**Hand-over after the visit: folding GPS camera quadcopter**

The customer is a brand that sells only through its own web shop. Its buyers are hobby pilots who want aerial pictures on walks and holidays. They judge the aircraft when they open the parcel, and they send it back if anything is loose or broken. The shop price is €199, so the aircraft with one battery pack may cost €80 ex works. They plan 50,000 a year.

What they need:

- **Carrying:** folded, with pack and propellers on, it fits a 300 × 90 × 90 mm pouch. It folds and opens by hand without tools, and the arms stay put in both positions.
- **Mass:** 600 g at most, ready to fly.
- **Flight:** 18 minutes of hover on one pack, in dry weather, a light breeze and 0 to 40 °C. It holds its place by GPS, and near the ground also without satellites.
- **Pack:** changed by hand in seconds. It charges on the brand's existing 7.6 V balance charger and must pass UN 38.3 for shipping.
- **Camera:** full HD, live on a phone and recorded on a microSD card (11 × 15 × 1 mm) that comes out without opening the aircraft. The pilot turns the view in flight from straight down to the horizon. Rotor vibration must not show.
- **Status:** readable from behind in flight.
- **Off switch:** one button, which must also work when the electronics hang.
- **Parcel:** the boxed aircraft survives drops from 0.8 m.
- **Repairs:** the buyer changes a broken propeller with a small screwdriver. The service desk changes a broken arm with hand tools and keeps the body.

Layout, materials, processes and suppliers are ours to choose.

---

## Eighteen minutes sets the rotor size

The 7.6 V charger means two 3.8 V lithium polymer cells in series. With 2.8 Ah they hold 7.6 × 2.8 = 21.3 Wh. If 85% is used in 0.3 h, hover may draw 60 W.

My mass budget is 450 g, but the pieces add up to about 509 g, so I size for that: 1.25 N per rotor. A 167 mm propeller sweeps 0.022 m² and ideally needs 6.1 W, or 24 W for four. The 60 W therefore asks for about 40% overall, electronics included. At the same efficiency:

- 127 mm propellers need 79 W and give 14 minutes.
- A 600 g aircraft needs 77 W and also gives 14 minutes. Endurance limits the mass before the brief does.

Load cases:

- full thrust, 2.2 N per rotor
- motor reaction, 0.04 N m at peak
- 600 g landing softly on one rear foot: 5.9 N × 145 mm = 0.86 N m at the hinge
- pull of a blade at 10,000 rpm: 1.6 g × 39 mm × (1,047 rad/s)² = 68 N

## Getting four rotors into a 90 mm pouch

| Question | Chosen | Alternative | Why it loses |
|---|---|---|---|
| Arm hinges | Both arms of a side on one pin at mid-body | A hinge at each corner | 25 mm motor pods would lie beside the 55 mm deck: about 106 mm wide |
| Propellers | Folding blades | Rigid, 167 mm | They overhang both ends: 408 mm long |
| Arms | Moulded box | Carbon tube with bonded ends | More pieces and gluing on 200,000 arms a year, against an €80 cost |
| Camera | One servo axis on rubber | Three-axis gimbal | Two more motor axes do not fit the cost |
| Battery | Its case is the rear upper body | Drawer inside the body | A second skin round the pack adds mass and height |

The front arms fold forward and the rear arms back, so the pods come to rest beyond nose and tail. Folded, the aircraft measures about 266 × 79 × 77 mm. The front knuckle (z 23.7 to 34.8) lies under the rear one (35.6 to 47.8), with a 0.8 mm nylon washer between them.

## Arms that stay put without a lock

A catch on each arm would be one more thing to forget or break. Instead, a spring in each knuckle presses a toothed acetal cam on humps in the frame or the hinge bridge. The spring is squeezed 2.2 mm and gives about 41 N. On 35° flanks at 3.2 mm radius that makes 41 × 3.2 × tan 35° = 92 N mm before friction, over twice the motor's reaction. The teeth stop part-way down their flanks at both ends, so they keep pressing the arm on its stop.

The open front arm stops with a heel on the body's flank, the rear one on a peg of the bridge. Folded, they rest on chin and pack.

Each knuckle runs on the 4 mm pin at one end and with a 10.4 mm spigot in a socket at the other. In the rear arm these bearings are 11.5 mm apart, so the landing case loads each with 0.86 N m / 11.5 mm = 75 N, or about 4 MPa on the spigot. The 0.1 mm of play lets a rear rotor move about ±1.2 mm. A buyer who takes hold of the arm will call that loose, so pin and spigot need a closer fit before release; how close they can run and still fold easily has to be tried on moulded samples. The pin also ties frame and bridge together against the springs.

Each arm is an open channel with 1.3 mm walls. A welded cover closes it to a box, which resists the motor's twist.

## Rotors that a buyer can replace

A bought 1806 motor at 1,600 rpm/V gives 0.006 N m/A, so 0.027 N m at 4.5 A. Full thrust takes 14.2 W ideally. At 60% propeller efficiency and 10,000 rpm that is 0.023 N m. Total thrust of 8.8 N is 1.8 times the weight at 509 g and 1.5 times at 600 g.

Two blades turn on steel pins between hub and cap. Flats on the motor's boss carry the torque, and one M2.5 cross-head screw holds the whole propeller.

## A steady picture from one axis

The servo turns the camera through two equal 40-tooth gears. Their 0.1 mm backlash at 12 mm radius would let the picture nod by 0.5°. A foam washer behind the camera's gear drags about 6 N mm and holds it still; the servo is rated at 20 N mm.

Camera, servo and cradle hang from a plate on four hollow silicone balls. Hover shakes at 7,300 / 60 = 122 Hz. I estimate the mount's modes at 29 to 54 Hz, with one at 86 Hz. The cradle can rise straight up only 1.3 mm before it meets the nose floor, while the dampers sit on 2.5 mm pegs, so such a knock in the parcel does not unseat them.

## A pack that slides on

Four hooks drop into slots and slide 7.6 mm forward under ledges, which take the lifting load. Six blade contacts mate on the way, including the cell tap for the balance charger. A sprung latch then catches in the hood. The pack's own board carries fuses and cell protection.

## Materials and processes at 50,000 a year

Moulds pay at this volume. Most large pieces draw without slides.

| Pieces | Material | Process | What it asks |
|---|---|---|---|
| Frame, hood, lower shell, chin, bridge | PC-ABS | Injection moulding | 1.3 to 2 mm walls, drafted; one slide each for the catch slot and the card slot |
| Arms, covers, legs, pack case, latch, button | PC-ABS | Injection moulding | Ridges on covers and pack base that melt in the ultrasonic welds |
| Belly panel, camera shells, cradle, damper plate | ABS | Injection moulding | Cradle split through its axes |
| Hubs, caps, blades | PA6-GF30 | Injection moulding | Blades at least 0.85 mm thick until 1 mm before the trailing edge |
| Cams, gears | Acetal | Injection moulding | Gates off the sliding faces |
| Lamp window, tail lens | PC | Injection moulding | Polished mould for the window |
| Deck sheet | PC | Die cutting | Flat film |
| Feet | TPE | Injection moulding | Push-in plug |
| Dampers, sonar sleeves | Silicone | Compression moulding | Strip off the core |
| Hinge pins; blade pins | 23MnB4; C10C steel | Cold heading | Head and knurl; hinge pins also grooved and hardened |
| Springs | Spring steel | Coiling | |
| Heat spreader | Aluminium 5052-H32 | Stamping | 0.8 mm sheet |
| Pads, washer, cushion | Foam | Die cutting | |
| Boards | FR4 | Etching, reflow | Main board's sockets underneath |

Motors, servo, cells, camera, GPS, video module, sensors, connectors and screws are bought.

## Leads through a folding joint

Three 1.1 mm leads run inside each arm and loop round the hinge at 5.9 mm radius, so a 48° fold moves them only 5 mm. They end in locking plugs under the main board.

Two sonars and a flow camera look through the belly for holding place without satellites. The 2 W video module gives its heat to the aluminium spreader above the belly vents. The power button has its own timer, which cuts the logic supply after about 4 s whatever the processor does.

## Building it, and opening it again

Arms, propellers, camera and pack are built on the bench. The hinge pins go into the frame, then the camera, front arms, washers, rear arms and bridge. Button board and GPS follow from above, the other boards and the plugs from below, then chin and belly, the deck sheet, the hood and the propellers.

To change an arm, the service desk peels the deck sheet, removes belly and hood, unplugs the leads, takes out video module and main board, and takes off clips and bridge. The boards come out for either arm of a side, because the rear arm lies on the front one and its leads run above them.

## Check against the brief

- **50,000 a year:** the processes suit it, but the output isn't shown. Mould cavities, cycle times and assembly hours have to be worked out.
- **€80:** not costed; a priced parts list with moulds and labour is due before release. Moulded arms, the single camera axis, shared hinge pins and bought modules serve it.
- **Pouch:** met, 266 × 79 × 77 mm.
- **Hand folding, arms held:** met on calculation in flight, 92 N mm against 40. Shaking in a bag and wear are to be tested.
- **Nothing loose in the parcel:** missed. A hand can move a rear rotor by ±1.2 mm, and the closer fit of pin and spigot has yet to be found on moulded samples.
- **600 g:** met on estimate, 509 g. That is 59 g over my own budget, and it costs thrust reserve.
- **18 minutes, breeze, 0 to 40 °C:** to be tested. The thick blade tails cost some efficiency. The vents are open, so dry weather only.
- **Position hold:** to be tested.
- **Pack:** change by hand met: press the latch 1.6 mm, slide the pack 7.6 mm, lift. Voltage and cell tap suit the charger, but the lead it needs, with the pack's blade plug, has yet to be designed and added to the box. UN 38.3 to be tested.
- **Full HD, phone, card:** picture size and card met by the 2048 × 1152 module and a side slot. The live Wi-Fi link is to be tested.
- **View:** met, 180° of tilt. Nothing levels the picture in roll, which is the price of one axis.
- **Vibration:** missed; the 86 Hz mode is the nearest to 122 Hz. At 1 / ((122 / 86)² − 1) = 1 it passes the shaking on in full, so before release the balls must be made half as stiff, which brings it to 86 / √2 = 61 Hz and the share to a third. The camera then sways further, and the room for that has to be worked out. Whether the remaining third shows in the picture is to be tested.
- **Status from behind:** LEDs behind the tail lens; how well they read in daylight is to be tested.
- **Off switch:** to be tested.
- **0.8 m drops:** to be tested, above all the arm knuckles.
- **Propeller change:** met, one screw.
- **Arm change:** met with screwdriver and pliers. It needs a new deck sheet, and a failed motor takes its arm with it because the leads are welded in.
- **Motor plugs:** rated 6.5 A, where the motors could peak at 7 A. A plug that fails in the air brings the aircraft down, so the speed controllers must be set to cap the current at 6.5 A, which still gives 6.5 × 0.006 = 0.039 N m against the 0.023 N m of full thrust. The plugs' heating is to be tested.

Four changes due before release are not in the model yet: it still has the 0.1 mm of play at pin and spigot and the stiffer balls, and it lacks the charging lead and the current cap.

design.py (build123d, millimetres) builds the pieces and their assembly, and ends with product, the parts list, where each made piece names the folder of its shop programs. Its other words: bodies: what moves as one, the first standing still; joins: how the copies of a body hold; joints: a tree, each at 0 in the pose drawn; after: joints that move first; holds_by: the pair that keeps a setting, or hand, or load; lifts_off: kept on by its weight, or free to be pulled out; stops: copies that meet at the end of a range; couples: gears, screws, belts and cables; followers: pushed along until they touch; springs: their two ends; cables: drawn only; order: each copy with the way it comes from, and how far; show: about six seconds of the product at work; yearly: how many are made in a year; spec: the ratings, loads, sizes and flows of such a product; drives: what moves each axis; tools: tool points with their payload; balances: it walks, flies, swims or balances. Part 1 of 3:

FILE: design.py
"""Folding GPS camera quadcopter. The nose points to +y, the feet stand on z = 0 and the power button is over the origin."""

import functools
import math
from typing import NamedTuple

from build123d import *


# Mouldings
WALL, SKIN = 1.5, 1.3  # frame; shells, arms and covers
DRAFT, FLANK_DRAFT, ARM_DRAFT, RIB_DRAFT = 1.5, 2, 1, 0.6
PLAY = 0.2
PILOT, CLEAR, SINK, BOSS, CUP = 1.4, 2, 4.2, 3.8, 6.4  # for 1.7 mm thread-forming screws
PILOT_DEPTH, DEEP_PILOT, BRIDGE_PILOT = 6.5, 8, 9
LIP, DIRECTOR = 0.8, (0.4, 0.3)  # ultrasonic welds: the wall left beside a step; width and height of the energy director

# Levels of the body
Z_BELLY, Z_CHAMFER, Z_SEAM, Z_SEAT, Z_DECK, Z_WING, Z_BRIDGE, Z_HOOD = 10, 15, 20, 23.5, 31.5, 35.5, 48, 50

# Plans of the body: the right half, from the tail forward, as (x, y, corner radius)
DECK_X, WAIST_X, HOOD_X, NOTCH_X = 27.6, 26, 38.2, 15.4
TAIL_Y, STEP_Y, SHOULDER_Y, WING_Y, CHIN_Y, NOTCH_Y, NOSE_Y = -122, -17.6, -10, 20, 33.5, 45.5, 83.6
TAIL = [(13.3, TAIL_Y, 1), (DECK_X, -114.5, 6)]
BULGE = [(DECK_X, -13.5), (37.8, -9, 4), (37.8, 16, 4), (WAIST_X, WING_Y - 0.4)]
BULGE_BLEND = 9
SHOULDER = [(26.5, SHOULDER_Y), (HOOD_X, -7, 9)]
NOSE = [(HOOD_X, 71.5, 6), (27, 83, 6), (NOTCH_X, NOSE_Y, 1), (NOTCH_X, NOTCH_Y, 6)]
EYE = [(25, 72), (35.6, 72), (35.6, 82.6, 1), (25, 82.6)]
Z_EYE, EYE_LID = 37, 1.2
HOOD_CROWN = [(-24, 63.1, 23.5, 9.3), (-2, 63.6, 23.5, 9.3), (20, 63.8, 23.5, 9.3), (42, 63.3, 23.5, 9), (64, 61.2, 23.5, 8), (86, 56.4, 23.5, 6.4)]  # y, top, crease, fall at x = 40
PACK_CROWN = [(-124, 56.6, 17, 10.5), (-69, 60.8, 19.7, 10), (-14, 63.2, 22.4, 9.6)]
CROWN_RISE = 1.2

# Screws of the body, right side
WING_SCREWS = [(32, 25.5), (32, 68)]
BELLY_SCREWS = [(22.5, 23), (32.5, 11.3)]
TAIL_SCREWS = [(16, -112)]  # under the deck sheet
CHIN_SCREWS = [(21, 77.6)]
BRIDGE_SCREWS = [(20, -5.6), (20, 16)]
BOARD_SCREWS = [(13, 3), (7, -31), (7, -101)]
PANEL_SCREWS = [(17.6, 0), (9.5, -107.5)]
VIDEO_SCREWS = [(0, -35.4), (0, -64.75)]
GPS_SCREWS = [(15.5, 32)]
Z_WING_BOSS, Z_BELLY_BOSS, Z_TAIL_BOSS, Z_TOWER, Z_RIB = 38.8, 14.5, 27.8, 17, 53.6

# Deck
SLOT_X, SLOT_W, SLOT_NECK, SLOT_L, SLOT_YS = 17.3, 4.7, 1.6, 15.2, (-41, -87)  # outer edge; front ends
PACK_TRAVEL = SLOT_L / 2
SLOT_LEAD_IN = 0.6
SHEET, SHEET_MARGIN = 0.25, 1.7
PLUG_X, PLUG_Y, BLADE_XS = 14, -25.3, (4.5, 7.5, 10.5)
LENS_X, LENS_Z, LENS_T = 18.2, (18.6, 28.2), 3

# Belly
PANEL = [(11.5, -116, 1), (22, -110.7, 1.5), (22, 15), (19.7, 17), (19.7, 27.6, 4)]
Z_PANEL, Z_FLOOR = (10.8, 12), 13.4
FIN_PITCH, FIN_W, FIN_SLOPE, FINS = 4.2, 1.2, 0.35, 10
VENT_YS, VENT_L, VENT_W = (-30.5, -43.5, -57, -73.5, -86.7, -100), 6, 1
SONAR, SONAR_D, SONAR_RING = (11.7, 17.3), 10, 13.3
FLOW, FLOW_D, FLOW_RING = (0, 1), 11, 13.7
LAMP, LAMP_D, LAMP_R, WINDOW = (10.2, -16), 9, 12, (33.4, 13.4)
CARD_Y, CARD_W, CARD_Z = -42.3, 13, (14.5, 16.3)  # slot for a microSD card, 11 x 15 x 1
CARD_L, CARD_PUSH = 15, 0.8  # the card stands out by the overtravel of its push-push socket

# Boards
Z_BOARD, BOARD_T, SMALL_T = 20.5, 1.2, 1
BOARD = [(23, -106, 2), (23, -16, 1), (19.5, -12, 1), (19.5, 26.5, 2)]
BOARD_HOLE, POST_HOLE = 2, 4.5
TAIL_BOARD, TAIL_BOARD_Y = (20, 16.4), -114.9
BUTTON_BOARD, BUTTON_SCREWS, Z_BUTTON_BOARD = (26, 19), [(9.5, 0)], 54
Z_VIDEO, Z_GPS, Z_PACK_BOARD = 16.3, 53, 39
SPREADER, SPREADER_T, SPREADER_SLOT = (45, -104, -36), 0.8, (3.2, 5)  # width, rear and front edge
PHASE_PITCH, ESC_YS = 9.5, (-49.5, -80)  # of the speed controllers
WIRE_PITCH, BUTTON_PADS, TAIL_PADS = 1.6, (10, -6.6), (4, 4.6)
SONAR_PINS, BLADE_Y = 2.5, -22.2
GPS_REAR, GPS_LEAD_X, VIDEO_Y = 21.5, -14.4, (-73, -30)
SWITCH_H = 4.3  # C&K PTS645SM43
BUTTON_D, DISH_D, Z_BUTTON, BUTTON_PROUD, BUTTON_TRAVEL = 11.6, 17, 62.3, 0.7, 0.3
CUSHION_D, CUSHION_T, CUSHION_SQUEEZE = 4, 1.5, 0.5

# Hinges
HINGE = (30, 3)
KNUCKLE_R = 8
PIN_D, PIN_HEAD, PIN_KNURL, Z_PIN_HEAD, PIN_END = 4, (7, 1.4), (4.2, 3.5), 15.6, 2
GROOVE_D, CLIP_D, CLIP_T, WASHER_D, WASHER_BORE, WASHER_T = 3.2, 7, 0.6, 9, 4.3, 0.8  # DIN 6799 3.2 clip and M4 nylon washer
SPIGOT_D, SPIGOT_L, SOCKET_L, HINGE_PLAY = 10.4, 2.5, 2.4, 0.1  # a knuckle runs in a socket at one end and on the pin at the other
CAM_D, CAM_T, CAM_TEETH, KEY_W, KEY_R, KEY_DRAFT, GATE_FLAT = 8.4, 3.2, 6, 1.1, 3.45, 0.55, 0.2
RAMP, RAMP_R, TOOTH_H, TOOTH_TIP, HUMP_H, CAM_LIFT = 35, 3.2, 0.75, 4.5, 0.7, 0.45  # helical flanks, their slope at a radius; the tip in degrees
SPRING_D, SPRING_WIRE, SPRING_L, SPRING_FREE = 6.6, 1, 7.2, 9.4
PEG_R, PEG_HALF, PEG_H = (5.75, 10), 22, 4  # stops the open rear arm
HEEL_L, Z_HEEL, HEEL_POCKET = 14.2, 32.7, [(-8.9, -7.6, 0.5), (-3.2, -7.6, 0.5), (-6.4, -5, 0.5)]  # stops the open front arm


class Connector(NamedTuple):
    """A keyed side-entry socket under a board, with its mouth toward +y, and its plug."""

    poles: int
    pitch: float
    width: float
    ends: tuple  # the socket's back and mouth
    height: float
    grip: float  # how far the plug stands out


MOTOR_LINK = Connector(3, 2, 10, (-3.4, 4.2), 2, 1.2)  # Molex Pico-Lock 2.0
SH = {poles: Connector(poles, 1, poles + 2, (-1.7, 2.6), 2.9, 2) for poles in (2, 3, 6)}  # JST SH
CAMERA_LINK = Connector(20, 0.3, 9, (-1.6, 1.6), 1.4, 1)  # micro-coax; the plug is 8 x 3 x 1.2
# Sockets under the main board, and under the video module: x, y and the turn of the mouth from +y
MOTOR_SOCKETS = [(16.8, -31.6, 0), (-16.8, -31.6, 0), (-16.8, -98, 180), (16.8, -98, 180)]
SOCKETS = {"button": (8.6, -10.4, -90), "tail": (4, -94.4, 180), "servo": (0, 22.6, 0), "gps": (-11, -8, 90), "video": (-4.4, -94.4, 0)}
POLES_OF = {"button": 2, "tail": 2, "servo": 3, "gps": 6, "video": 6}
RADIO_SOCKET, WIFI_SOCKET, CAMERA_SOCKET = (15.8, -5.4, -90), (-11, -32.5, 0), (-19.3, -32.6, 0)
COAX_H, COAX_TAIL = 2.4, 3  # a mated U.FL plug


class Arm(NamedTuple):
    """An arm lies along x from its hinge, with its pod set off to +y."""

    spread: float  # between the open arm and the body's axis
    fold: float  # from open until it rests on the body
    pod: tuple  # the rotor's axis
    plan: list
    knuckle: tuple  # its lower and upper face
    seat: float  # the motor's base
    seam: float  # between pod and leg
    sole: float  # underside of the leg's cap
    belly: tuple  # underside of the arm at its root and at the pod
    pegs: tuple  # where the cover is pegged


ROOT = 9.5
FRONT = Arm(46, 48.2, (104.1, 2.7), [(0, -8.9), (104, -8.9), (104, 11), (95.4, 11), (85, 1.4, 14), (0, 1.4)], (23.7, 34.8), 49, 23.7, 22.5, (23.7, 23.7), (17, 48, 80))
REAR = Arm(30.5, 31.7, (137.3, 1.3), [(0, -7.8), (ROOT, -9.3), (137, -9.3), (137, 8.3), (127.9, 8.3), (124.2, 0.5, 5.5), (0, 0.5)], (35.6, 47.8), 52.5, 41, 35.5, (33, 36.7), (21, 68, 116))
POD_D, POD_TOP_D, POD_SINK = 25.2, 24.1, 4
FLARE_R = 11
REAR_SHOULDER = [(ROOT, -10.2), (13.7, 1.5)]
REAR_BACK = [(-1, 57.7, 0.31), (140, 50.2, 0.04)]  # x, height of the inner edge, fall across
COVER_T, COVER_PEG, WEB, WEB_TIES = 1.1, 1.8, 1.6, [(0, -3.5), (7.4, -5.5), (11.8, -5.5)]
LEG_SCREW, LEG_FACE, FOOT_X, FOOT_D, FOOT_H, LEG_BLEND = 5.3, 6.2, 3.4, 16, 3.5, 4

# Motors and propellers
BELL_D, MOTOR_H, MOTOR_BASE_D, MOTOR_PCD = 23, 14, 19, 12
MOTOR_HOLES, LEAD_ANGLE, LEAD_R, PLUG_SLOT = (45, 135, 315), 225, 8.2, 3
RING_BORE, Z_RING, BELL_SPIGOT = 20.6, MOTOR_H - 2, (21.8, 0.8)  # the steel ring behind the magnets, and the bell's seat in it
POLE_W, COIL_WS = 1.7, (2.6, 3.4)  # a stator tooth, and its coil of 8 turns at the root and under the shoe
BLADE_PIN, BLADE_PIN_D, HUB_L, HUB_D, HUB_EAR = 7.6, 2, 22, 9.4, 6.4
Z_HUB_EAR, Z_HUB_TOP, Z_CAP_EAR, Z_CAP_TOP = 1.4, 4, 7, 9.6  # above the bell
CAP_RING = (8.6, 0.4)
BLADE_PIN_HEAD, BLADE_PIN_KNURL = (3.6, 1.1), 2.05  # the knurl by its mean diameter
DRIVE_D, DRIVE_FLATS = 5, 4
SHANK_W, SHANK_T, SHANK_L, BLADE_FOLD = 6.2, 2.8, 5, 97
BLADE = [  # radius from the pin, leading and trailing edge (y, z), thickness, thickness of the trailing edge, camber
    (10, 4.4, 0.6, -5, -1.2, 2.2, 1, 0.2),
    (15, 5.6, 1.4, -9.2, -3.3, 1.7, 0.35, 0.7),
    (20, 5.8, 1.6, -10.3, -3.8, 1.6, 0.3, 0.9),
    (34, 5.8, 1.5, -9.2, -2.6, 1.4, 0.3, 0.8),
    (48, 5.5, 1.3, -7.5, -1.4, 1.25, 0.3, 0.6),
    (62, 4.8, 1.1, -5.5, -0.6, 1.1, 0.3, 0.4),
    (76, 3.4, 0.9, -3.4, 0, 1, 0.3, 0.2),
]
TIP_R = 2
BLADE_WALL, BLADE_TAIL = 0.85, 1  # the least wall that fills, and the length over which it tapers to the trailing edge

# Camera
TILT_Y, TILT_Z, TILT_RANGE = 62, 29, 180
CAMERA, CAMERA_FRONT, CAMERA_BACK = (27, 22), -9, 10
BEZEL, BEZEL_W, BEZEL_H, LENS_D = (25, 19.8), 1.2, 1.2, 11
BACK, BACK_T, BACK_FINS, BACK_PITCH, CAMERA_SCREWS = (22.4, 20), 1.3, 17, 1.25, [(8.9, 7.4), (8.9, -7.4)]
BACK_FIN_H, BACK_RUN_OUT = 0.6, 3
SENSOR_BOARD, Z_SENSOR_BOARD, SENSOR_PLAY, CLOCK_RIB = (13.6, 17.4), (5, 6), 0.05, (1.2, 0.45)  # the module's board; width and lead-in of the ribs beside it
CHIP, CHIP_H, CHIP_PAD_T = (10, 10), 0.8, 4  # the module's processor, and its soft thermal pad when free
PIVOT_D, PIVOT_X, PIVOT_BEVEL = 14, 14.9, 0.9
AXLE_D, AXLE_FLAT, AXLE_COLLAR, AXLE_PLAY = 4.6, 1.5, 6.4, 0.1
TUBE_D, TUBE_BORE, SWAY = 7.6, 5.4, 1  # the left trunnion passes the camera's plug end on; room for the dampers' sway
CRADLE_X, CRADLE_Y, CRADLE_H = (18.1, 19.7), (21.4, 43.2), 5.2
CRADLE_SCREWS, CRADLE_POSTS, SERVO_DROP = [(-3, 27), (-3, 37.5)], [(12, 39)], -9
DAMPERS = [(5, 35.5), (28, 61.5)]  # about the centre of mass of camera and cradle
DAMPER_BORE, DAMPER_WALL, DAMPER_H, BALL_R, BALL_X = 4.3, 0.5, 7, 1.65, 1.55  # hollow balls, 30 Shore A
DAMPER_PEG, PEG_NOSE = (4.4, 2.4, 1.5), (4, 1)  # diameter, hollow and length of the seat; tip and length of the cone on it
PLATE = [(8.4, 32.2, 3), (8.4, 35.4, 1), (24.5, 35.4, 3), (31.2, 57, 6), (31.2, 64.7, 3), (24, 64.7, 3), (18.6, 52, 6), (18.6, 42.5, 2)]
PLATE_RIM = (1.2, 2.2)
MODULE, TEETH, BACKLASH, GEAR_X, GEAR_W, GEAR_WEB = 0.6, 40, 0.05, 20.2, 2.7, 1.9
GEAR_NIP, DRAG_D, DRAG_T = 0.2, 11, 0.7  # the shafts end short of the gear's face; the friction washer
SERVO_Y, SERVO, SERVO_LEAD_Y = TILT_Y - MODULE * TEETH, (17.5, 19, 8), 32.2
Z_CHIN = 14
CHIN_SIDE = [(10, Z_CHIN), (73, Z_CHIN, 13), (83.2, 27, 10), (83.4, 40), (10, 40)]

# Pack
Z_PACK, PACK_Y = Z_DECK + 0.4, STEP_Y - 0.2
Z_PACK_FLOOR = Z_PACK + 1.2
LATCH_X, LATCH_Y, LATCH_STEM_Y, LATCH_TRAVEL, LATCH_WALL = 9.7, -29.5, -24, 1.6, 1.2
CATCH_X, CATCH_Z = 7, (52.2, 55.8)
HOOK_H, HOOK_RAMP, GUIDE_X, Z_GUIDE = 1.3, 22, (7.1, 8.3), 59  # the latch's barb and its guides
FOOT_L, FOOT_LEAD_IN = 6.4, 0.7  # of the four hooks
Z_WELL, Z_SLEEVE, LATCH_SPRING_D, LATCH_WIRE, LATCH_SPRING_L, LATCH_FREE = 50, 45, 6, 0.5, 11.4, 15.5
CELL, CELL_Y, PAD_T = (42, 78, 8.3), -73.5, 1
PACK_BOARD, PACK_SCREWS = (42, 12), [(17.8, -26)]
TAB_XS, TAB_Y = (7.6, 13.1), -29.2  # leads of the lower and the upper cell

# Leads
PHASE_D, SIGNAL_D, CAMERA_D, COAX_D, CELL_D, BEND = 1.1, 0.7, 1.1, 0.8, 1.7, 3.05
Z_LEADS, LEAD_LOOP, LEAD_EXIT, LEAD_SIDE = (28.2, 38.2), 5.9, 72, 2.65  # in the front and the rear arms
FRONT_LANES, REAR_DROP, REAR_LANE = (20.9, 24.6), (18.6, 11.4), 19.75  # where the motor leads go under the deck, and run aft
LEAD_CLIPS, CLIP_L = (-32, -72), 5
Z_TOP = Z_BOARD + BOARD_T

ADD, CUT, KEEP = Mode.ADD, Mode.SUBTRACT, Mode.INTERSECT


# Sketches and features


def lean(height, angle=DRAFT):
    """How far a drafted wall of that height leans."""
    return abs(height) * math.tan(math.radians(angle))


def polar(r, angle, centre=(0, 0)):
    return centre[0] + r * math.cos(math.radians(angle)), centre[1] + r * math.sin(math.radians(angle))


def sided(corners, side):
    return [(side * x, *rest) for x, *rest in corners]


def both(points):
    return [*points, *sided(points, -1)]


def whole(half):
    return [*half, *sided(half, -1)[::-1]]


def rect(x0, x1, y0, y1, r=0):
    return [(x0, y0, r), (x1, y0, r), (x1, y1, r), (x0, y1, r)]


def centred(size, r=0, at=(0, 0)):
    return rect(at[0] - size[0] / 2, at[0] + size[0] / 2, at[1] - size[1] / 2, at[1] + size[1] / 2, r)


def outline(corners, inset=0, plane=Plane.XY):
    """The sketch of a polygon with rounded corners, drawn in by inset."""
    if sum(a[0] * b[1] - a[1] * b[0] for a, b in zip(corners, corners[1:] + corners[:1])) < 0:
        corners = corners[::-1]
    points, bends = [Vector(*c[:2]) for c in corners], []
    for k, p in enumerate(points):
        a, b = (p - points[k - 1]).normalized(), (points[(k + 1) % len(points)] - p).normalized()
        angle = math.atan2(a.cross(b).Z, a.dot(b))
        p += Vector(-a.Y - b.Y, a.X + b.X) * (inset / (1 + a.dot(b)))
        if len(corners[k]) > 2 and corners[k][2]:
            r = max(corners[k][2] - inset * math.copysign(1, angle), 0.3)
            run = r * math.tan(abs(angle) / 2)
            bends.append([p - a * run, p + (b - a).normalized() * (r / math.cos(angle / 2) - r), p + b * run])
        else:
            bends.append([p])
    edges = []
    for bend, after in zip(bends, bends[1:] + bends[:1]):
        edges += [Edge.make_three_point_arc(*bend)] if len(bend) == 3 else []
        edges.append(Edge.make_line(bend[-1], after[0]))
    return plane * Face(Wire(edges))


def level(z):
    return Plane.XY.offset(z)


def flatted(d, flats, z, inset=0):
    """The sketch of a circle with two flats along x."""
    r, y = d / 2 - inset, flats / 2 - inset
    x = math.sqrt(r * r - y * y)
    return Face(Wire([Edge.make_line((-x, -y, z), (x, -y, z)), Edge.make_three_point_arc((x, -y, z), (r, 0, z), (x, y, z)),
                      Edge.make_line((x, y, z), (-x, y, z)), Edge.make_three_point_arc((-x, y, z), (-r, 0, z), (-x, -y, z))]))


def disc(d, z, at=(0, 0)):
    return Face(Wire.make_circle(d / 2, Plane((*at, z))))


def taper(corners, *levels, mode=ADD):
    """A drafted extrusion of a plan through levels (z, inset)."""
    loft([outline(corners, inset, level(z)) for z, inset in levels], ruled=True, mode=mode)


def rib(corners, tip, root, mode=ADD):
    """A rib or pocket that has its plan at the tip and widens to its root."""
    taper(corners, (tip, 0), (root, -lean(root - tip, RIB_DRAFT)), mode=mode)


def slab(corners, z0, z1, mode=ADD, inset=0):
    extrude(outline(corners, inset, level(z0)), z1 - z0, dir=(0, 0, 1), mode=mode)


def across(profile, x0, x1, mode=ADD, inset=0):
    """A profile (y, z) extruded along x."""
    extrude(outline(profile, inset, Plane.YZ.offset(x0)), x1 - x0, dir=(1, 0, 0), mode=mode)


def along(profile, y0, y1, mode=ADD, inset=0):
    """A profile (x, z) extruded along y."""
    extrude(outline(profile, inset, Plane.XZ.offset(-y0)), y1 - y0, dir=(0, 1, 0), mode=mode)


def turn(places, *steps, mode=ADD):
    """A round feature through steps (diameter, z), revolved at each place."""
    profile = [(0, steps[0][1]), *((d / 2, z) for d, z in steps), (0, steps[-1][1])]
    feature = revolve(outline(profile, 0, Plane.XZ), Axis.Z, mode=Mode.PRIVATE)
    with Locations(*places):
        add(feature, mode=mode)


def boss(places, d, tip, root, mode=ADD):
    turn(places, (d, tip), (d + 2 * lean(root - tip, RIB_DRAFT), root), mode=mode)


def bore(places, d, z0, z1, mode=CUT):
    turn(places, (d, z0), (d, z1), mode=mode)


def pilot(places, mouth, floor, mode=CUT):
    """A screw's drafted pilot hole with its lead-in."""
    turn(places, (PILOT + 0.5, mouth), (PILOT, mouth + math.copysign(0.3, floor - mouth)), (PILOT - 2 * lean(floor - mouth, RIB_DRAFT), floor), mode=mode)


def sideways(y=0, z=0, side=1):
    """The place of a round feature whose z runs along x."""
    return Pos(0, y, z) * Rot(0, 90 * side, 0)


def crown(rows, drop=0):
    """All that lies under a crowned top with a crease on each side, lowered by drop."""
    sections = []
    for y, top, crease, fall in rows:
        points = [(x, y, z - drop) for x, z in ((-40, 25), (-40, top - fall), (-crease, top - CROWN_RISE), (0, top), (crease, top - CROWN_RISE), (40, top - fall), (40, 25))]
        lines = [Edge.make_line(points[a], points[b]) for a, b in ((4, 5), (5, 6), (6, 0), (0, 1), (1, 2))]
        sections.append(Wire([Edge.make_three_point_arc(*points[2:5]), *lines]))
    return Solid.make_loft(sections)


def director(section):
    """The ridge that melts in an ultrasonic weld; section gives the sketch of its line at a height and an inset."""
    width, height = DIRECTOR
    with BuildPart() as part:
        for side, mode in ((-1, ADD), (1, CUT)):
            loft([section(z, side * w / 2) for z, w in ((0, width), (height, 0.05))], ruled=True, mode=mode)
    return part.part


def sector(radii, start, end, centre=(0, 0)):
    angles = [start + (end - start) * k / 6 for k in range(7)]
    return [polar(radii[0], a, centre) for a in angles] + [polar(radii[1], a, centre) for a in angles[::-1]]


def fan(radii, half, z):
    """The sketch of a ring's sector about the x axis."""
    inner, outer = ([(*polar(r, a), z) for a in (-half, 0, half)] for r in radii)
    return Face(Wire([Edge.make_three_point_arc(*outer), Edge.make_line(outer[2], inner[2]), Edge.make_three_point_arc(*inner[::-1]), Edge.make_line(inner[0], outer[0])]))


def ramp(rise):
    """The angle in which a flank of the detent rises so far."""
    return math.degrees(rise / (RAMP_R * math.tan(math.radians(RAMP))))


def valleys(land, depth):
    """The gaps between the teeth of a detent, from z = 0 up; the teeth keep a land of so many degrees, one of them on the x axis."""
    radii, half = (PIN_D / 2 - 0.5, CAM_D / 2 + 0.2), 180 / CAM_TEETH - land / 2
    with BuildPart() as part:
        gap = loft([fan(radii, half, 0), fan(radii, half - ramp(depth), depth)], ruled=True, mode=Mode.PRIVATE)
        with PolarLocations(0, CAM_TEETH, 180 / CAM_TEETH):
            add(gap)
    return part.part


def keyed(z, inset=0):
    """The sketch of the cam with its keyways."""
    with BuildSketch(mode=Mode.PRIVATE) as sketch:
        Circle(CAM_D / 2 - inset)
        with PolarLocations(KEY_R - inset, CAM_TEETH, 180 / CAM_TEETH):
            Rectangle(2, KEY_W + 2 * inset, align=(Align.MIN, Align.CENTER), mode=CUT)
    return Pos(0, 0, z) * sketch.sketch.face()


def heading(arm, side):
    """The direction of an open arm."""
    return 90 - side * arm.spread if arm is FRONT else 270 + side * arm.spread


Z_CRESTS = (Z_SEAT - SOCKET_L, Z_BRIDGE + SOCKET_L)  # the floors of the sockets in frame and bridge
CAM_GAP = TOOTH_H - CAM_LIFT  # between those and the cam's face


def seat_place(arm, side):
    """The floor of an arm's socket: x lies along the open arm, and z points away from the knuckle."""
    return Pos(side * HINGE[0], HINGE[1], Z_CRESTS[arm is REAR]) * Rot(0, 0, heading(arm, side)) * Rot(180 * (arm is FRONT), 0, 0)


def hinge_seat(arm, side):
    """The socket of a knuckle, with the detent's humps in its floor. Open or folded, the cam stands on their flanks and presses the arm against its stop."""
    d, place = SPIGOT_D + HINGE_PLAY, seat_place(arm, side)
    turn([place], (d + 0.9, -SOCKET_L), (d + 2 * lean(SOCKET_L, RIB_DRAFT), 0.4 - SOCKET_L), (d, 0), mode=CUT)
    with Locations(place * Rot(0, 0, -side * arm.fold / 2)):
        add(valleys(arm.fold - 2 * ramp(CAM_LIFT) - TOOTH_TIP, HUMP_H), mode=CUT)


# Body

TRAY = whole([*TAIL, (DECK_X, -3), (WAIST_X, 9), (WAIST_X, WING_Y + 3)])
TUB = whole([(HOOD_X, WING_Y - 4), *NOSE])
HOOD = whole([(SHOULDER[0][0], STEP_Y + 0.3, 0.5), *SHOULDER, *NOSE])
BELLY = whole([*TAIL, *BULGE, (WAIST_X, CHIN_Y, 0.6)])
SOLE = [(*c[:2], BULGE_BLEND) if abs(c[0]) > DECK_X else c for c in BELLY]  # the bulges' corners stay round down the chamfer
CHIN = whole([(WAIST_X, 14), (WAIST_X, 83, 8), (NOTCH_X + 0.2, 83.1, 1), (NOTCH_X + 0.2, NOTCH_Y - 0.2, 5)])
HINGES = both([HINGE])
LEAD_WINDOW = rect(17, 23.2, -3, 13.5, 2)  # in the floor beside each hinge
PLUG_WINDOW = rect(8.5, 17.5, -14.5, -4.5, 2)  # passes the leads of GPS, button and antenna with their plugs
SPLIT = [(WING_Y - 0.3, 10), (WING_Y, Z_WING), (WING_Y + 0.3, 60)]  # the leaning face between deck and nose
Z_DECK_UNDER, Z_WING_TOP = Z_DECK - WALL, Z_WING + WALL


def flank(z):
    """How far the sides of deck and pack have drawn in at that height."""
    return lean(z - Z_SEAM, FLANK_DRAFT)


def tray_form(inset=0):
    with BuildPart() as part:
        top = Z_DECK - inset
        taper(TRAY, (Z_SEAM, inset), (top, inset + flank(top)))
        across([*SPLIT, (40, 60), (40, 10)], -40, 40, CUT)
    return part.part


def tub_form(inset=0):
    """The wings and the nose between the wing's underside and the hood."""
    with BuildPart() as part:
        for plan, floor in ((TUB, Z_WING), (EYE, Z_EYE), (sided(EYE, -1), Z_EYE)):
            taper(plan, (floor + inset, inset + lean(Z_HOOD - floor - inset)), (Z_HOOD, inset))
        across([*SPLIT, (0, 60), (0, 10)], -45, 45, CUT)
    return part.part


def seat_plan(side):
    return sided([(DECK_X - 1, BULGE[0][1] - 0.4), *BULGE[1:], (WAIST_X - 0.8, WING_Y - 0.4), (WAIST_X - 0.8, 9), (DECK_X - 1, -3)], side)


def seat_pockets(mode):
    for side in (1, -1):
        slab(sided([(DECK_X, -11.9), (36.3, -8, 2.5), (36.3, 14.9, 2.5), (WAIST_X, 18), (WAIST_X, 9), (DECK_X, -3)], side), Z_SEAM - 1, Z_SEAT - 1.8, mode)


def knuckle_rooms(mode):
    boss(HINGES, 2 * KNUCKLE_R + 1, Z_SEAT, Z_HOOD + 1, mode)


def pin_bores(low, high, tight=0):
    """Drafted holes for the hinge pins, which come from below."""
    d = PIN_D + HINGE_PLAY - tight
    turn(HINGES, (d + 0.7, low), (d + 2 * lean(high - low, RIB_DRAFT), low + 0.3), (d, high), mode=CUT)


def lens_notch(z0, z1, mode):
    """The opening for the tail lens, from the seam to its rounded corners."""
    flare = lean(z1 - z0)
    along([(-LENS_X - flare, z0), (LENS_X + flare, z0), (LENS_X, z1, 1.2), (-LENS_X, z1, 1.2)], TAIL_Y - 40, -116.5, mode)


def wing_sinks(mode):
    bore(both(WING_SCREWS), SINK, Z_WING - 1, Z_WING_BOSS - WALL, mode)


def bridge_boss_cores(mode):
    boss(both(BRIDGE_SCREWS), 1.9, Z_BRIDGE - BRIDGE_PILOT - WALL, Z_DECK_UNDER - 1, mode)


def tail_sinks(mode):
    bore(both(TAIL_SCREWS), SINK, Z_TAIL_BOSS + WALL, Z_DECK + 1, mode)


def damper_pegs(face, way):
    """Hollow pegs, which stretch the dampers' necks by 0.1; their noses stay in the necks as far as the cradle can lift."""
    (d, hollow, seat), (tip, nose) = DAMPER_PEG, PEG_NOSE
    end = face + way * (seat + nose)
    turn(both(DAMPERS), (d, face), (d, face + way * seat), (tip, end))
    bore(both(DAMPERS), hollow, face, end)


def make_frame():
    with BuildPart() as part:
        # Deck, with the step wall and the waist walls on it
        add(tray_form())
        taper(TRAY, (Z_DECK, flank(Z_DECK)), (Z_HOOD, flank(Z_HOOD)))
        step = lean(Z_HOOD - Z_DECK, 0.8)
        across([(TAIL_Y - 1, Z_DECK), (STEP_Y, Z_DECK), (STEP_Y + step, Z_HOOD), (TAIL_Y - 1, Z_HOOD)], -30, 30, CUT)
        slab(rect(-30, 30, SHOULDER_Y, 30), Z_BRIDGE, Z_HOOD, CUT)
        rib(whole([(24.4, STEP_Y + 1.7, 1), (24.4, -3), (23.3, 9), (23.3, 30)]), Z_DECK, Z_HOOD, CUT)
        rib(rect(-24, 24, WING_Y - WALL, WING_Y + 2), Z_WING_TOP, Z_DECK)
        across([*SPLIT, (40, 60), (40, 10)], -40, 40, CUT)
        add(tray_form(WALL), mode=CUT)
        # Wings and nose
        with BuildPart():
            add(tub_form())
            add(tub_form(WALL), mode=CUT)
            for side in (1, -1):
                rib(sided(rect(23.2, 37, WING_Y - 1, WING_Y + WALL), side), Z_HOOD, Z_WING + 1)
            across([*SPLIT, (0, 60), (0, 10)], -45, 45, CUT)
        # Hinge seats
        for side in (1, -1):
            taper(seat_plan(side), (Z_SEAM, 0), (Z_SEAT, flank(Z_SEAT)))
        seat_pockets(CUT)
        knuckle_rooms(CUT)
        for side in (1, -1):
            slab(sided(LEAD_WINDOW, side), Z_DECK_UNDER - 0.1, Z_DECK + 0.1, CUT)
        cup, floor = SPIGOT_D + 2, Z_CRESTS[0] - HUMP_H - WALL
        turn(HINGES, (PIN_HEAD[0] + 0.4, Z_PIN_HEAD), (PIN_HEAD[0] + 0.5, floor), (cup, floor), (cup, Z_SEAM), (cup + 1.9, Z_SEAM), (cup + 2, Z_SEAT))
        for side in (1, -1):
            hinge_seat(FRONT, side)
        pin_bores(Z_PIN_HEAD, Z_CRESTS[0], 0.05)
        # Hook slots, contact window and tail lens
        for side in (1, -1):
            for y in SLOT_YS:
                inner, neck, ledge = SLOT_X - SLOT_W, SLOT_X - SLOT_NECK, y - SLOT_L / 2
                slab(sided([(inner, y - SLOT_L, 0.2), (SLOT_X, y - SLOT_L, 0.2), (SLOT_X, y, 0.2), (neck, y, 0.2), (neck, ledge, 1), (inner, ledge, 0.2)], side), Z_DECK_UNDER - 1, Z_DECK + 1, CUT)
                taper(sided(rect(inner, SLOT_X, y - SLOT_L, ledge, 0.3), side), (Z_DECK - SLOT_LEAD_IN - 0.1, 0.1), (Z_DECK, -SLOT_LEAD_IN), mode=CUT)
        slab(rect(-PLUG_X - PLAY, PLUG_X + PLAY, PLUG_Y - PLAY, STEP_Y), Z_DECK_UNDER - 1, Z_DECK, CUT)
        lens_notch(Z_SEAM - 1, LENS_Z[1], CUT)
        for side in (1, -1):
            edge, front, back = TAIL_BOARD[0] / 2 + 0.2, TAIL_BOARD_Y + 0.15, TAIL_BOARD_Y - SMALL_T - 0.15
            rib(sided([(edge - 1.4, -117.2), (edge, -117.2), (edge, TAIL_Y + LENS_T + 0.2), (edge + 1.2, TAIL_Y + LENS_T + 0.2), (edge + 1.2, front + 1.1), (edge - 1.4, front + 1.1), (edge - 1.4, front), (edge, front), (edge, back), (edge - 1.4, back)], side), Z_SEAM + 1, Z_DECK_UNDER)  # holds the tail board and backs the lens
        # Gear slot, damper pegs and cable ways in the nose floor
        slab(rect(GEAR_X - 0.9, GEAR_X + GEAR_W + 0.9, SERVO_Y - 11.8, TILT_Y + 11.8, 1), Z_WING - 1, Z_WING_TOP + 1, CUT)
        bore(both(CRADLE_POSTS), BOSS + 2 * SWAY + 0.2, Z_WING - 1, Z_WING_TOP + 1)
        damper_pegs(Z_WING_TOP, 1)
        slab(rect(-23.8, -19.5, 29, 42, 1.5), Z_WING - 1, Z_WING_TOP + 1, CUT)
        for side in (1, -1):
            slab(sided(PLUG_WINDOW, side), Z_DECK_UNDER - 1, Z_DECK + 1, CUT)
            for y in LEAD_CLIPS:  # clips hold the rear motor leads under the deck
                for x in (REAR_LANE - PHASE_D / 2 - 1.1, REAR_LANE + PHASE_D / 2):
                    taper(sided(rect(x, x + 1.1, y, y + CLIP_L), side), (Z_LEADS[0] - 2, lean(4, RIB_DRAFT)), (Z_DECK - 1, 0))
        # Screw bosses
        boss(both(WING_SCREWS), CUP, Z_WING_BOSS + 1, Z_WING + 1)
        bore(both(WING_SCREWS), BOSS + PLAY, Z_WING_BOSS, Z_WING_BOSS + 2)
        wing_sinks(CUT)
        boss(both(TAIL_SCREWS), CUP, Z_TAIL_BOSS - 1, Z_DECK - 1)
        bore(both(TAIL_SCREWS), BOSS + PLAY, Z_TAIL_BOSS - 2, Z_TAIL_BOSS)
        tail_sinks(CUT)
        bore(both(WING_SCREWS + TAIL_SCREWS + CHIN_SCREWS), CLEAR, Z_TAIL_BOSS - 1, Z_WING_BOSS + 1)
        boss(both(BELLY_SCREWS[:1]), BOSS, Z_BELLY_BOSS, Z_WING + 0.5)
        boss(both(BELLY_SCREWS[1:]), BOSS, Z_BELLY_BOSS, Z_SEAT - 1)
        pilot(both(BELLY_SCREWS), Z_BELLY_BOSS, Z_BELLY_BOSS + PILOT_DEPTH)
        boss(both(BOARD_SCREWS), BOSS, Z_BOARD + BOARD_T, Z_DECK - 1)
        pilot(both(BOARD_SCREWS), Z_BOARD + BOARD_T, Z_DECK_UNDER)
        boss(VIDEO_SCREWS, BOSS, Z_VIDEO + SMALL_T, Z_DECK - 1)
        pilot(VIDEO_SCREWS, Z_VIDEO + SMALL_T, Z_VIDEO + SMALL_T + DEEP_PILOT)
        boss(both(GPS_SCREWS), BOSS, Z_GPS, Z_WING + 1)
        pilot(both(GPS_SCREWS), Z_GPS, Z_GPS - DEEP_PILOT)
        boss(both(BRIDGE_SCREWS), BOSS, Z_BRIDGE, Z_DECK - 1)
        for side in (1, -1):
            x, y = BRIDGE_SCREWS[1]
            rib(sided(rect(x, 23.8, y - 0.6, y + 0.6), side), Z_BRIDGE, Z_DECK - 1)
        pilot(both(BRIDGE_SCREWS), Z_BRIDGE, Z_BRIDGE - BRIDGE_PILOT)
        bridge_boss_cores(CUT)
    return part.part


def make_bridge():
    """Holds the upper ends of both hinge pins, which tie it to the seats against the detent springs."""
    with BuildPart() as part:
        slab(whole([(SHOULDER[0][0], SHOULDER_Y + PLAY), SHOULDER[1], (HOOD_X, WING_Y - 0.1)]), Z_BRIDGE, Z_HOOD)
        boss(HINGES, SPIGOT_D + 2.4, Z_CRESTS[1] + HUMP_H + SKIN, Z_HOOD)
        boss(HINGES, CLIP_D + 0.4, Z_RIB, Z_HOOD)
        for y in (HINGE[1] - 2.2, HINGE[1] + 1):
            rib(rect(-HINGE[0] + 2, HINGE[0] - 2, y, y + 1.2), Z_RIB, Z_HOOD)
        for side in (1, -1):
            rib(sided(rect(HOOD_X - 1.6, HOOD_X - 0.2, 11.4, WING_Y - 0.3), side), Z_WING + 0.4, Z_BRIDGE)
            rib(sided(rect(22.8, 24, -8, 18), side), Z_RIB, Z_HOOD)
            slab(sided(rect(HINGE[0] - PEG_R[1] - 1, HINGE[0], HINGE[1] - 5.6, HINGE[1] + 5.6, 1), side), Z_HOOD, Z_HOOD + 1.6)  # carries the stop peg
            taper(sided(sector(PEG_R, 180 - PEG_HALF, 180 + PEG_HALF, HINGE), side), (Z_BRIDGE, 0), (Z_BRIDGE - PEG_H, lean(PEG_H, RIB_DRAFT)))
            hinge_seat(REAR, side)
        pin_bores(Z_CRESTS[1], Z_RIB)
        bore(both(BRIDGE_SCREWS), CLEAR, Z_BRIDGE, Z_HOOD)
        boss(both(BUTTON_SCREWS), BOSS, Z_BUTTON_BOARD, Z_HOOD)
        pilot(both(BUTTON_SCREWS), Z_BUTTON_BOARD, Z_BRIDGE + 1)
    return part.part


def hood_form(inset=0):
    with BuildPart() as part:
        taper(HOOD, (Z_HOOD, inset), (66, inset + lean(66 - Z_HOOD)))
        add(crown(HOOD_CROWN, inset), mode=KEEP)
        turn([(0, 0)], (BUTTON_D + 0.4 + inset, Z_BUTTON - inset), (BUTTON_D + 2 * (DISH_D - BUTTON_D) + inset, Z_BUTTON + 2.6 - inset), mode=CUT)
    return part.part


def catch_slot(mode, reach=1):
    along(rect(-CATCH_X, CATCH_X, *CATCH_Z, 0.5), STEP_Y - reach, STEP_Y + 2.4, mode)


def make_hood():
    with BuildPart() as part:
        add(hood_form())
        for side in (1, -1):
            slab(sided(EYE, side), Z_HOOD, Z_HOOD + EYE_LID)
        add(hood_form(WALL - 0.1), mode=CUT)
        bore([(0, 0)], BUTTON_D + 0.4, Z_BUTTON - 3, Z_BUTTON + 1)
        catch_slot(CUT)
        with BuildPart():
            boss(both(WING_SCREWS), BOSS, Z_WING_BOSS, 66)
            for side in (1, -1):
                rib(sided(rect(10, 17, STEP_Y + 2.05, STEP_Y + 3.15), side), Z_HOOD - 2.5, 66)  # locates the hood in the step wall
                slab(sided(rect(10, 17, STEP_Y + 1.2, STEP_Y + 2.5), side), Z_HOOD, 66)
            add(crown(HOOD_CROWN, WALL / 2), mode=KEEP)
        pilot(both(WING_SCREWS), Z_WING_BOSS, Z_WING_BOSS + DEEP_PILOT)
    return part.part


Z_FLANGE = Z_BUTTON - WALL + 0.1
Z_PLUNGER = Z_BUTTON_BOARD + SMALL_T + SWITCH_H
Z_CUSHION = Z_PLUNGER - CUSHION_SQUEEZE


def make_button():
    with BuildPart() as part:
        turn([(0, 0)], (BUTTON_D + 1.6, Z_FLANGE - 1), (BUTTON_D + 1.6, Z_FLANGE), (BUTTON_D, Z_FLANGE), (BUTTON_D, Z_BUTTON + BUTTON_PROUD))
        fillet(part.edges().sort_by(Axis.Z)[-1], 0.4)
        bore([(0, 0)], BUTTON_D - 2.4, Z_FLANGE - 1, Z_BUTTON + BUTTON_PROUD - 1.2)
        boss([(0, 0)], CUSHION_D - 0.6, Z_CUSHION + CUSHION_T, Z_BUTTON)
    return part.part


def make_button_cushion():
    """Holds the button up against the hood, and takes up the tolerances between hood and switch."""
    with BuildPart() as part:
        bore([(0, 0)], CUSHION_D, 0, CUSHION_T, ADD)
    return part.part


def belly_form(inset=0):
    with BuildPart() as part:
        corner = inset * math.tan(math.radians(22.5))
        rings = (SOLE, Z_BELLY + inset, Z_CHAMFER - Z_BELLY + corner), (BELLY, Z_CHAMFER + corner, inset + lean(Z_SEAM - Z_CHAMFER - corner)), (BELLY, Z_SEAM, inset)
        loft([outline(plan, drawn_in, level(z)) for plan, z, drawn_in in rings], ruled=True)
        slab(whole(PANEL), Z_BELLY - 1, Z_PANEL[1] + inset, CUT, -0.15 - inset)
    return part.part


def belly_sinks(mode):
    bore(both(BELLY_SCREWS), SINK - 0.2, Z_BELLY - 1, Z_BELLY_BOSS - WALL, mode)
    boss(both(PANEL_SCREWS), BOSS + 0.3, Z_TOWER, Z_BELLY, mode)


def belly_mouth(mode):
    """Opens the front wall toward the chin."""
    rib(rect(-24.3, 24.3, CHIN_Y - 4, CHIN_Y + 40), Z_CHIN + SKIN, Z_SEAM + 1, mode)


def card_slot(mode, reach=1):
    across(rect(CARD_Y - CARD_W / 2, CARD_Y + CARD_W / 2, *CARD_Z, 0.4), -DECK_X - reach, -24.2, mode)


def make_lower_shell():
    with BuildPart() as part:
        add(belly_form())
        add(belly_form(Z_FLOOR - Z_PANEL[1]), mode=CUT)
        belly_mouth(CUT)
        lens_notch(Z_SEAM + 2, LENS_Z[0], CUT)
        card_slot(CUT)
        # Windows over the sensors and the vents
        slab(whole([(18.6, -24.5, 2), (18.6, -5.5, 1), (12.6, -5.5, 1), (12.6, 5.5, 1), (18.9, 5.5, 1), (18.9, 24.8, 5)]), Z_BELLY, Z_FLOOR + 1, CUT)
        for y in VENT_YS:
            slab(centred((41.6, VENT_L + 0.6), 1, (0, y)), Z_BELLY, Z_FLOOR + 1, CUT)
        # Screw bosses
        with BuildPart():
            boss(both(BELLY_SCREWS), CUP - 0.2, Z_BELLY_BOSS + 1, Z_BELLY)
            boss(both(PANEL_SCREWS), CUP, Z_TOWER + SKIN, Z_BELLY)
            add(belly_form(0.5), mode=KEEP)
        bore(both(BELLY_SCREWS), BOSS + PLAY, Z_BELLY_BOSS, Z_BELLY_BOSS + 2)
        belly_sinks(CUT)
        bore(both(BELLY_SCREWS + PANEL_SCREWS), CLEAR, Z_BELLY, Z_SEAM)
        boss(both(TAIL_SCREWS), BOSS, Z_TAIL_BOSS, Z_FLOOR - 0.5)
        pilot(both(TAIL_SCREWS), Z_TAIL_BOSS, Z_TAIL_BOSS - DEEP_PILOT)
        for side in (1, -1):
            for y in (-25, -62, -100):
                rib(sided(rect(DECK_X - 2.7, DECK_X - 1.65, y - 2, y + 2), side), Z_SEAM + 2, Z_CHAMFER - 1)  # locates the shell in the frame
                slab(sided(rect(DECK_X - 2, DECK_X - 1, y - 2, y + 2), side), Z_CHAMFER - 0.5, Z_SEAM)
    return part.part


FIN_XS = [FIN_PITCH * (k - (FINS - 1) / 2) for k in range(FINS)]
VENTS = [(x, y) for row, y in enumerate(VENT_YS) for x in FIN_XS[1 - row % 2::2]]


def lamp_window(grow=0):
    return centred((WINDOW[0] + 2 * grow, WINDOW[1] + 2 * grow), WINDOW[1] / 2 + grow - 0.1, (0, LAMP[1]))

def make_belly_panel():
    with BuildPart() as part:
        slab(whole(PANEL), *Z_PANEL)
        with BuildSketch(level(Z_PANEL[0])):
            with Locations(*VENTS):
                with GridLocations(FIN_W + VENT_W + 0.1, 0, 2, 1):
                    Rectangle(VENT_W, VENT_L)
        extrude(amount=Z_PANEL[1] - Z_PANEL[0], mode=CUT)
        crest, x, h = ((Z_BELLY, FIN_SLOPE), (Z_PANEL[0], 0)), FIN_XS[-1], FIN_W / 2
        with BuildPart():
            for fin in FIN_XS[1:-1]:
                taper(centred((FIN_W, 260), 0, (fin, 0)), *crest)
            for side in (1, -1):  # the outer fins turn in to the rings
                taper(sided([(x - h, -130), (x + h, -130), (x + h, -24), (x - 3, -20.4), (x - 3.8, -21.2), (x - h, -24.5)], side), *crest)
                taper(sided([(x - h, -7.7), (x - 3.8, -11), (x - 3, -11.8), (x + h, -8.2), (x + h, 9.8), (x - 3, 13.4), (x - 3.8, 12.6), (x - h, 9.3)], side), *crest)
            slab(whole(PANEL), Z_BELLY, Z_PANEL[0], KEEP, 0.3)
            taper(lamp_window(1.3), *crest)
            for places, d in ((both([SONAR]), SONAR_RING), ([FLOW], FLOW_RING)):
                turn(places, (d - 2 * FIN_SLOPE, Z_BELLY), (d, Z_PANEL[0]))
        slab(lamp_window(), Z_BELLY, Z_PANEL[1], CUT)
        bore(both([SONAR]), SONAR_D + 0.4, Z_BELLY, Z_PANEL[1])
        bore([FLOW], FLOW_D, Z_BELLY, Z_PANEL[1])
        boss(both(PANEL_SCREWS), BOSS, Z_TOWER, Z_PANEL[1])
        pilot(both(PANEL_SCREWS), Z_TOWER, Z_PANEL[1])
    return part.part


def make_lamp_window():
    with BuildPart() as part:
        slab(lamp_window(-0.1), Z_BELLY + 1, Z_PANEL[1])
        slab(lamp_window(1), Z_PANEL[1], Z_PANEL[1] + 1.1)
        slab(lamp_window(-1.3), Z_PANEL[1] + 0.2, Z_PANEL[1] + 1.1, CUT)
        with BuildSketch(Plane.XZ, mode=Mode.PRIVATE) as lens:  # one under each lamp
            with BuildLine():
                RadiusArc((0, Z_BELLY + 0.1), (LAMP_D / 2, Z_BELLY + 1), -LAMP_R)
                Polyline((LAMP_D / 2, Z_BELLY + 1), (0, Z_BELLY + 1), (0, Z_BELLY + 0.1))
            make_face()
        with Locations(*both([LAMP])):
            add(Solid.revolve(lens.sketch.face(), 360, Axis.Z))
    return part.part


def chin_form(inset=0):
    with BuildPart() as part:
        taper(CHIN, (Z_CHIN - 1, inset + lean(Z_WING - Z_CHIN + 1)), (Z_WING, inset))
        across(CHIN_SIDE, -30, 30, KEEP, inset)
    return part.part


CHIN_REAR = [(0, 5), (CHIN_Y + 0.4, 5), (CHIN_Y + 0.15, Z_SEAM), (WING_Y + 0.4, Z_SEAM), (WING_Y + 0.1, Z_WING + 1), (0, Z_WING + 1)]


def axle_slots(mode):
    w, low = TUBE_D / 2 + SWAY, TILT_Z - TUBE_D / 2 - SWAY
    across([(TILT_Y - w, low, w - 0.1), (TILT_Y + w, low, w - 0.1), (TILT_Y + w + 0.2, Z_WING + 1), (TILT_Y - w - 0.2, Z_WING + 1)], -19, 19, mode)


def make_chin():
    with BuildPart() as part:
        add(chin_form())
        add(chin_form(SKIN), mode=CUT)
        across(CHIN_REAR, -30, 30, CUT)
        axle_slots(CUT)
        slab(rect(-14, 14, CHIN_Y - 2.5, CHIN_Y + 2, 0.6), Z_CHIN + SKIN, Z_CHIN + SKIN + 1.2)  # rests on the lower shell
        with BuildPart():
            boss(both(CHIN_SCREWS), BOSS, Z_WING, Z_CHIN)
            add(chin_form(SKIN / 2), mode=KEEP)
        pilot(both(CHIN_SCREWS), Z_WING, Z_WING - DEEP_PILOT)
    return part.part


def make_tail_lens():
    with BuildPart() as part:
        low, high = LENS_Z[0] + 0.1, LENS_Z[1] - 0.1
        with BuildPart():
            taper(TRAY, (low, 0), (high, flank(high)))
            along(rect(-LENS_X + 0.1, LENS_X - 0.1, low, high, 1.2), TAIL_Y - 1, -110, KEEP)
        with BuildPart():
            slab(TRAY, low - 1.2, high + 1.2, inset=WALL + 0.35)
            along(rect(-LENS_X - 1.5, LENS_X + 1.5, low - 1.2, high + 1.2, 1.2), TAIL_Y - 1, -110, KEEP)
        slab(TRAY, low - 2, high + 2, CUT, inset=LENS_T)
    return part.part


def make_deck_sheet():
    with BuildPart() as part:
        m, front = SHEET_MARGIN, STEP_Y - 1.6
        with BuildSketch(level(Z_DECK)):
            add(outline(whole([*TAIL, (DECK_X, front + m, 2 + m)]), m))
            add(outline(rect(-PLUG_X - 1.5, PLUG_X + 1.5, PLUG_Y - 1, 0, 2)), mode=CUT)
            with Locations(*both([(SLOT_X - SLOT_W / 2, y - SLOT_L / 2) for y in SLOT_YS])):
                RectangleRounded(SLOT_W + 4, SLOT_L + 4, 2, mode=CUT)
        extrude(amount=SHEET)
    return part.part


# Arms and legs


def pod_top(arm):
    return arm.seat + POD_SINK


def underside(arm, x):
    return arm.belly[0] + (arm.belly[1] - arm.belly[0]) * (x - ROOT) / (arm.pod[0] - POD_D / 2 - ROOT)


def rear_back(inset):
    """All that lies under the rear arm's back, which falls toward the pod and toward the outside."""
    return Solid.make_loft([outline([(-12, 20), (12, 20), (12, z + 12 * fall - inset), (-12, z - 12 * fall - inset)], 0, Plane.YZ.offset(x)).outer_wire() for x, z, fall in REAR_BACK], ruled=True)


def flare(arm, top, radius, inset):
    """All that lies under a flat back that sweeps up to the pod."""
    profile = [(0, 15), (125, 15), (125, top - inset), (POD_D / 2 + 1 - inset, top - inset, radius + inset), (POD_D / 2 - 1.4 - inset, top + 18), (0, top + 18)]
    return Pos(*arm.pod) * Solid.revolve(outline(profile, 0, Plane.XZ), 360, Axis.Z).rotate(Axis.Z, 10)


def rear_underside(mode):
    """What lies under the rear arm: it steps up over the front knuckle, and round the leg's cap."""
    x, y = REAR.pod
    along([(-40, 0), (x + 40, 0), (x + 40, REAR.seam), (x - 6, REAR.seam), (x - 6, underside(REAR, x - 6)), (ROOT + 0.1, REAR.belly[0]), (ROOT, REAR.knuckle[0]), (-40, REAR.knuckle[0])], -40, 40, mode)
    boss([REAR.pod], POD_D + 0.2, REAR.seam, 20, mode)


def arm_form(arm, inset=0):
    """The outside of an arm, or with an inset the room in it."""
    low, high = arm.knuckle
    floor = arm.seat - WALL * inset / SKIN if inset else pod_top(arm)
    with BuildPart() as part:
        taper(arm.plan, (arm.belly[0], inset), (60, inset + lean(60 - arm.belly[0], ARM_DRAFT)))
        if arm is FRONT:
            add(flare(arm, high, FLARE_R, inset), mode=KEEP)
            slab(rect(0, 130, -20, 20), floor - 0.5, 70, CUT)
        else:
            add(rear_back(inset) + flare(arm, 49.4, 3, inset) if not inset else rear_back(inset), mode=KEEP)
            slab(rect(110, 150, -20, 20), floor - 0.5, 70, CUT)
            (x0, y0), (x1, y1) = REAR_SHOULDER
            rib([(-5, y0), (x0 + inset, y0), (x1 + inset, y1), (-5, y1)], high - inset, 62, CUT)
        taper_d = (POD_D - POD_TOP_D) * (floor - arm.seam) / (pod_top(arm) - arm.seam)
        turn([arm.pod], (POD_D - 2 * inset, arm.seam), (POD_D - 2 * inset - taper_d, floor))
        turn([(0, 0)], (2 * (KNUCKLE_R - inset), low), (2 * (KNUCKLE_R - inset - lean(high - inset - low, ARM_DRAFT)), high - inset))
    return part.part


def knuckle_notch(arm, mode):
    """The notch that the leads leave by; in the rear arm the stop peg runs in it."""
    low, high = arm.knuckle
    radii, start = (PEG_R[0] - 0.25, 11), 90 + arm.spread - arm.fold - PEG_HALF - 1.5
    if arm is FRONT:
        taper(sector(radii, start, 90 + arm.spread), (low - 1, -lean(2, RIB_DRAFT)), (high - SKIN, lean(high - SKIN - low - 1, RIB_DRAFT)), mode=mode)
    else:
        taper(sector(radii, start, 90 + arm.spread + PEG_HALF), (low - 1, -lean(high - low + 1, RIB_DRAFT)), (high + 1, lean(1, RIB_DRAFT)), mode=mode)


def cam_pocket(arm, mode):
    """The room of cam and spring, with the keys that turn the cam."""
    way, crests, depth = 1 if arm is FRONT else -1, Z_CRESTS[arm is REAR], CAM_GAP + CAM_T + SPRING_L
    loft([keyed(crests, -HINGE_PLAY / 2), keyed(crests + way * depth, lean(depth, KEY_DRAFT) - HINGE_PLAY / 2)], ruled=True, mode=mode)


def heel():
    """The front arm's outer wall runs on past the knuckle to a heel, which stops on the body's flank."""
    low, outer = FRONT.knuckle[0], FRONT.plan[0][1]
    touch = polar(HINGE[0] - DECK_X + flank(low), 90 + FRONT.spread)
    root, tip = (polar(reach, 180 + FRONT.spread, touch) for reach in (KNUCKLE_R / 2, HEEL_L))
    taper([root, tip, (tip[0] + 0.45, outer), (2, outer), (2, root[1])], (low, 0), (Z_HEEL, lean(Z_HEEL - low, ARM_DRAFT)))
    taper(HEEL_POCKET, (low + SKIN, lean(Z_HEEL - low - SKIN, RIB_DRAFT)), (Z_HEEL, 0), mode=CUT)


def motor_recess(arm, mode):
    turn([arm.pod], (POD_TOP_D - 2 * SKIN, arm.seat), (POD_TOP_D - 2 * SKIN + 2 * lean(POD_SINK + 1, ARM_DRAFT), pod_top(arm) + 1), mode=mode)


def leg_screws(at=(0, 0)):
    return [(at[0], at[1] + side * LEG_SCREW) for side in (1, -1)]


def strip(arm, inset, start, low, high):
    """The arm's plan from start to the pod's axis, between two heights over its underside."""
    with BuildPart() as part:
        taper(arm.plan, (arm.belly[0], inset), (60, inset + lean(60 - arm.belly[0], ARM_DRAFT)))
        along([(x, underside(arm, x) + z) for x, z in ((start, low), (arm.pod[0], low), (arm.pod[0], high), (start, high))], -20, 20, KEEP)
    return part.part


def cover_pegs(arm):
    return [(x, arm.plan[1][1] + 2.7) for x in arm.pegs]


def root_webs(arm):
    """Webs that lead the arm's bending into the cam's boss."""
    (x, y), inner = cover_pegs(arm)[0], arm.plan[-1][1]
    edge, end = y + LEAD_SIDE - PHASE_D / 2 - 0.3, WEB_TIES[-1][0] + WEB / 2
    deep, shallow = max(arm.knuckle[0], underside(arm, x) + COVER_T + 0.05), Z_LEADS[arm is REAR] + 2 * PHASE_D
    with BuildPart() as part:
        rib([(2.4, -3.9), (4, -2.4), (KNUCKLE_R, edge), (end, edge), (end, edge - WEB), (KNUCKLE_R - 1.5, edge - WEB)], deep, 60)  # beside the leads
        for tie, reach in WEB_TIES:
            rib(rect(tie - WEB / 2, tie + WEB / 2, -10, reach), deep, 60)
        rib([(3, -3), (KNUCKLE_R - 0.5, edge - 0.2), (ROOT + 4, inner - SKIN / 2), (KNUCKLE_R, inner), (6, 4.5), (3, 3)], shallow, 60)  # over the leads
        add(arm_form(arm, SKIN / 2), mode=KEEP)
    return part.part


@functools.cache
def make_arm(front):
    arm = FRONT if front else REAR
    low, high = arm.knuckle
    with BuildPart() as part:
        if arm is FRONT:
            heel()
        add(arm_form(arm))
        add(arm_form(arm, SKIN), mode=CUT)
        add(strip(arm, LIP, SPIGOT_D / 4 if front else ROOT - 1, -5, COVER_T), mode=CUT)  # the step that the cover is welded to
        # Knuckle
        if arm is FRONT:
            boss([(0, 0)], SPIGOT_D, low - SPIGOT_L, high - 0.5)
        else:
            rear_underside(CUT)
            boss([(0, 0)], SPIGOT_D, low, high - 0.5)
            boss([(0, 0)], SPIGOT_D, high + SPIGOT_L, high - 0.5)
            stop = 90 + arm.spread + PEG_HALF
            rib(sector((CAM_D / 2, KNUCKLE_R - 0.7), stop - 4, stop + 30), low, high - 0.5)  # backs the open stop
        add(root_webs(arm))
        cam_pocket(arm, CUT)
        bore([(0, 0)], PIN_D + HINGE_PLAY, low, high)
        knuckle_notch(arm, CUT)
        # Motor seat
        motor_recess(arm, CUT)
        bore([arm.pod], 6, arm.seat - WALL, arm.seat)
        bore([polar(MOTOR_PCD / 2, a, arm.pod) for a in MOTOR_HOLES], 2.2, arm.seat - WALL, arm.seat)
        with BuildSketch(level(arm.seat - WALL)):  # passes the motor's plug
            with Locations(polar(LEAD_R / 2, LEAD_ANGLE, arm.pod)):
                SlotCenterToCenter(LEAD_R, PLUG_SLOT, LEAD_ANGLE)
        extrude(amount=WALL, mode=CUT)
        bore([polar(LEAD_R, LEAD_ANGLE, arm.pod)], 3.8, arm.seat - WALL, arm.seat)
        boss(leg_screws(arm.pod), BOSS, arm.sole + 3, arm.seat - 0.5)
        pilot(leg_screws(arm.pod), arm.sole + 3, arm.sole + 3 + DEEP_PILOT)
        # Sockets for the cover's pegs
        with BuildPart():
            for place in cover_pegs(arm):
                mouth = underside(arm, place[0]) + COVER_T + 0.05
                boss([place], BOSS, mouth, 60)
                turn([place], (COVER_PEG, mouth), (COVER_PEG, mouth + 2.6), (COVER_PEG - 0.3, mouth + DEEP_PILOT), mode=CUT)
            add(arm_form(arm, SKIN / 2), mode=KEEP)
    return part.part


@functools.cache
def make_cover(front):
    """Welded to the steps in the arm's walls, it closes the channel to a box that the motor cannot twist."""
    arm = FRONT if front else REAR
    start, slope = SPIGOT_D / 4 + PLAY if front else ROOT + 0.6, underside(arm, 1) - underside(arm, 0)
    top = Plane((0, 0, underside(arm, 0) + COVER_T), (1, 0, slope), (-slope, 0, 1))
    with BuildPart() as part:
        add(director(lambda z, inset: outline(arm.plan, LIP + 0.35 + inset, top.offset(z))))
        slab(rect(-1, start, -20, 20), 20, 40, CUT)
        add(strip(arm, LIP + 0.05, start, 0, COVER_T))
        bore([(0, 0)], SPIGOT_D + 2 * PLAY, 20, 40)
        bore([arm.pod], POD_D + (-1.6 if front else 0.6), 20, 40)
        for place in cover_pegs(arm):
            z = underside(arm, place[0]) + COVER_T
            boss([place], COVER_PEG - PLAY, z + 2.4, z - 0.5)
    return part.part
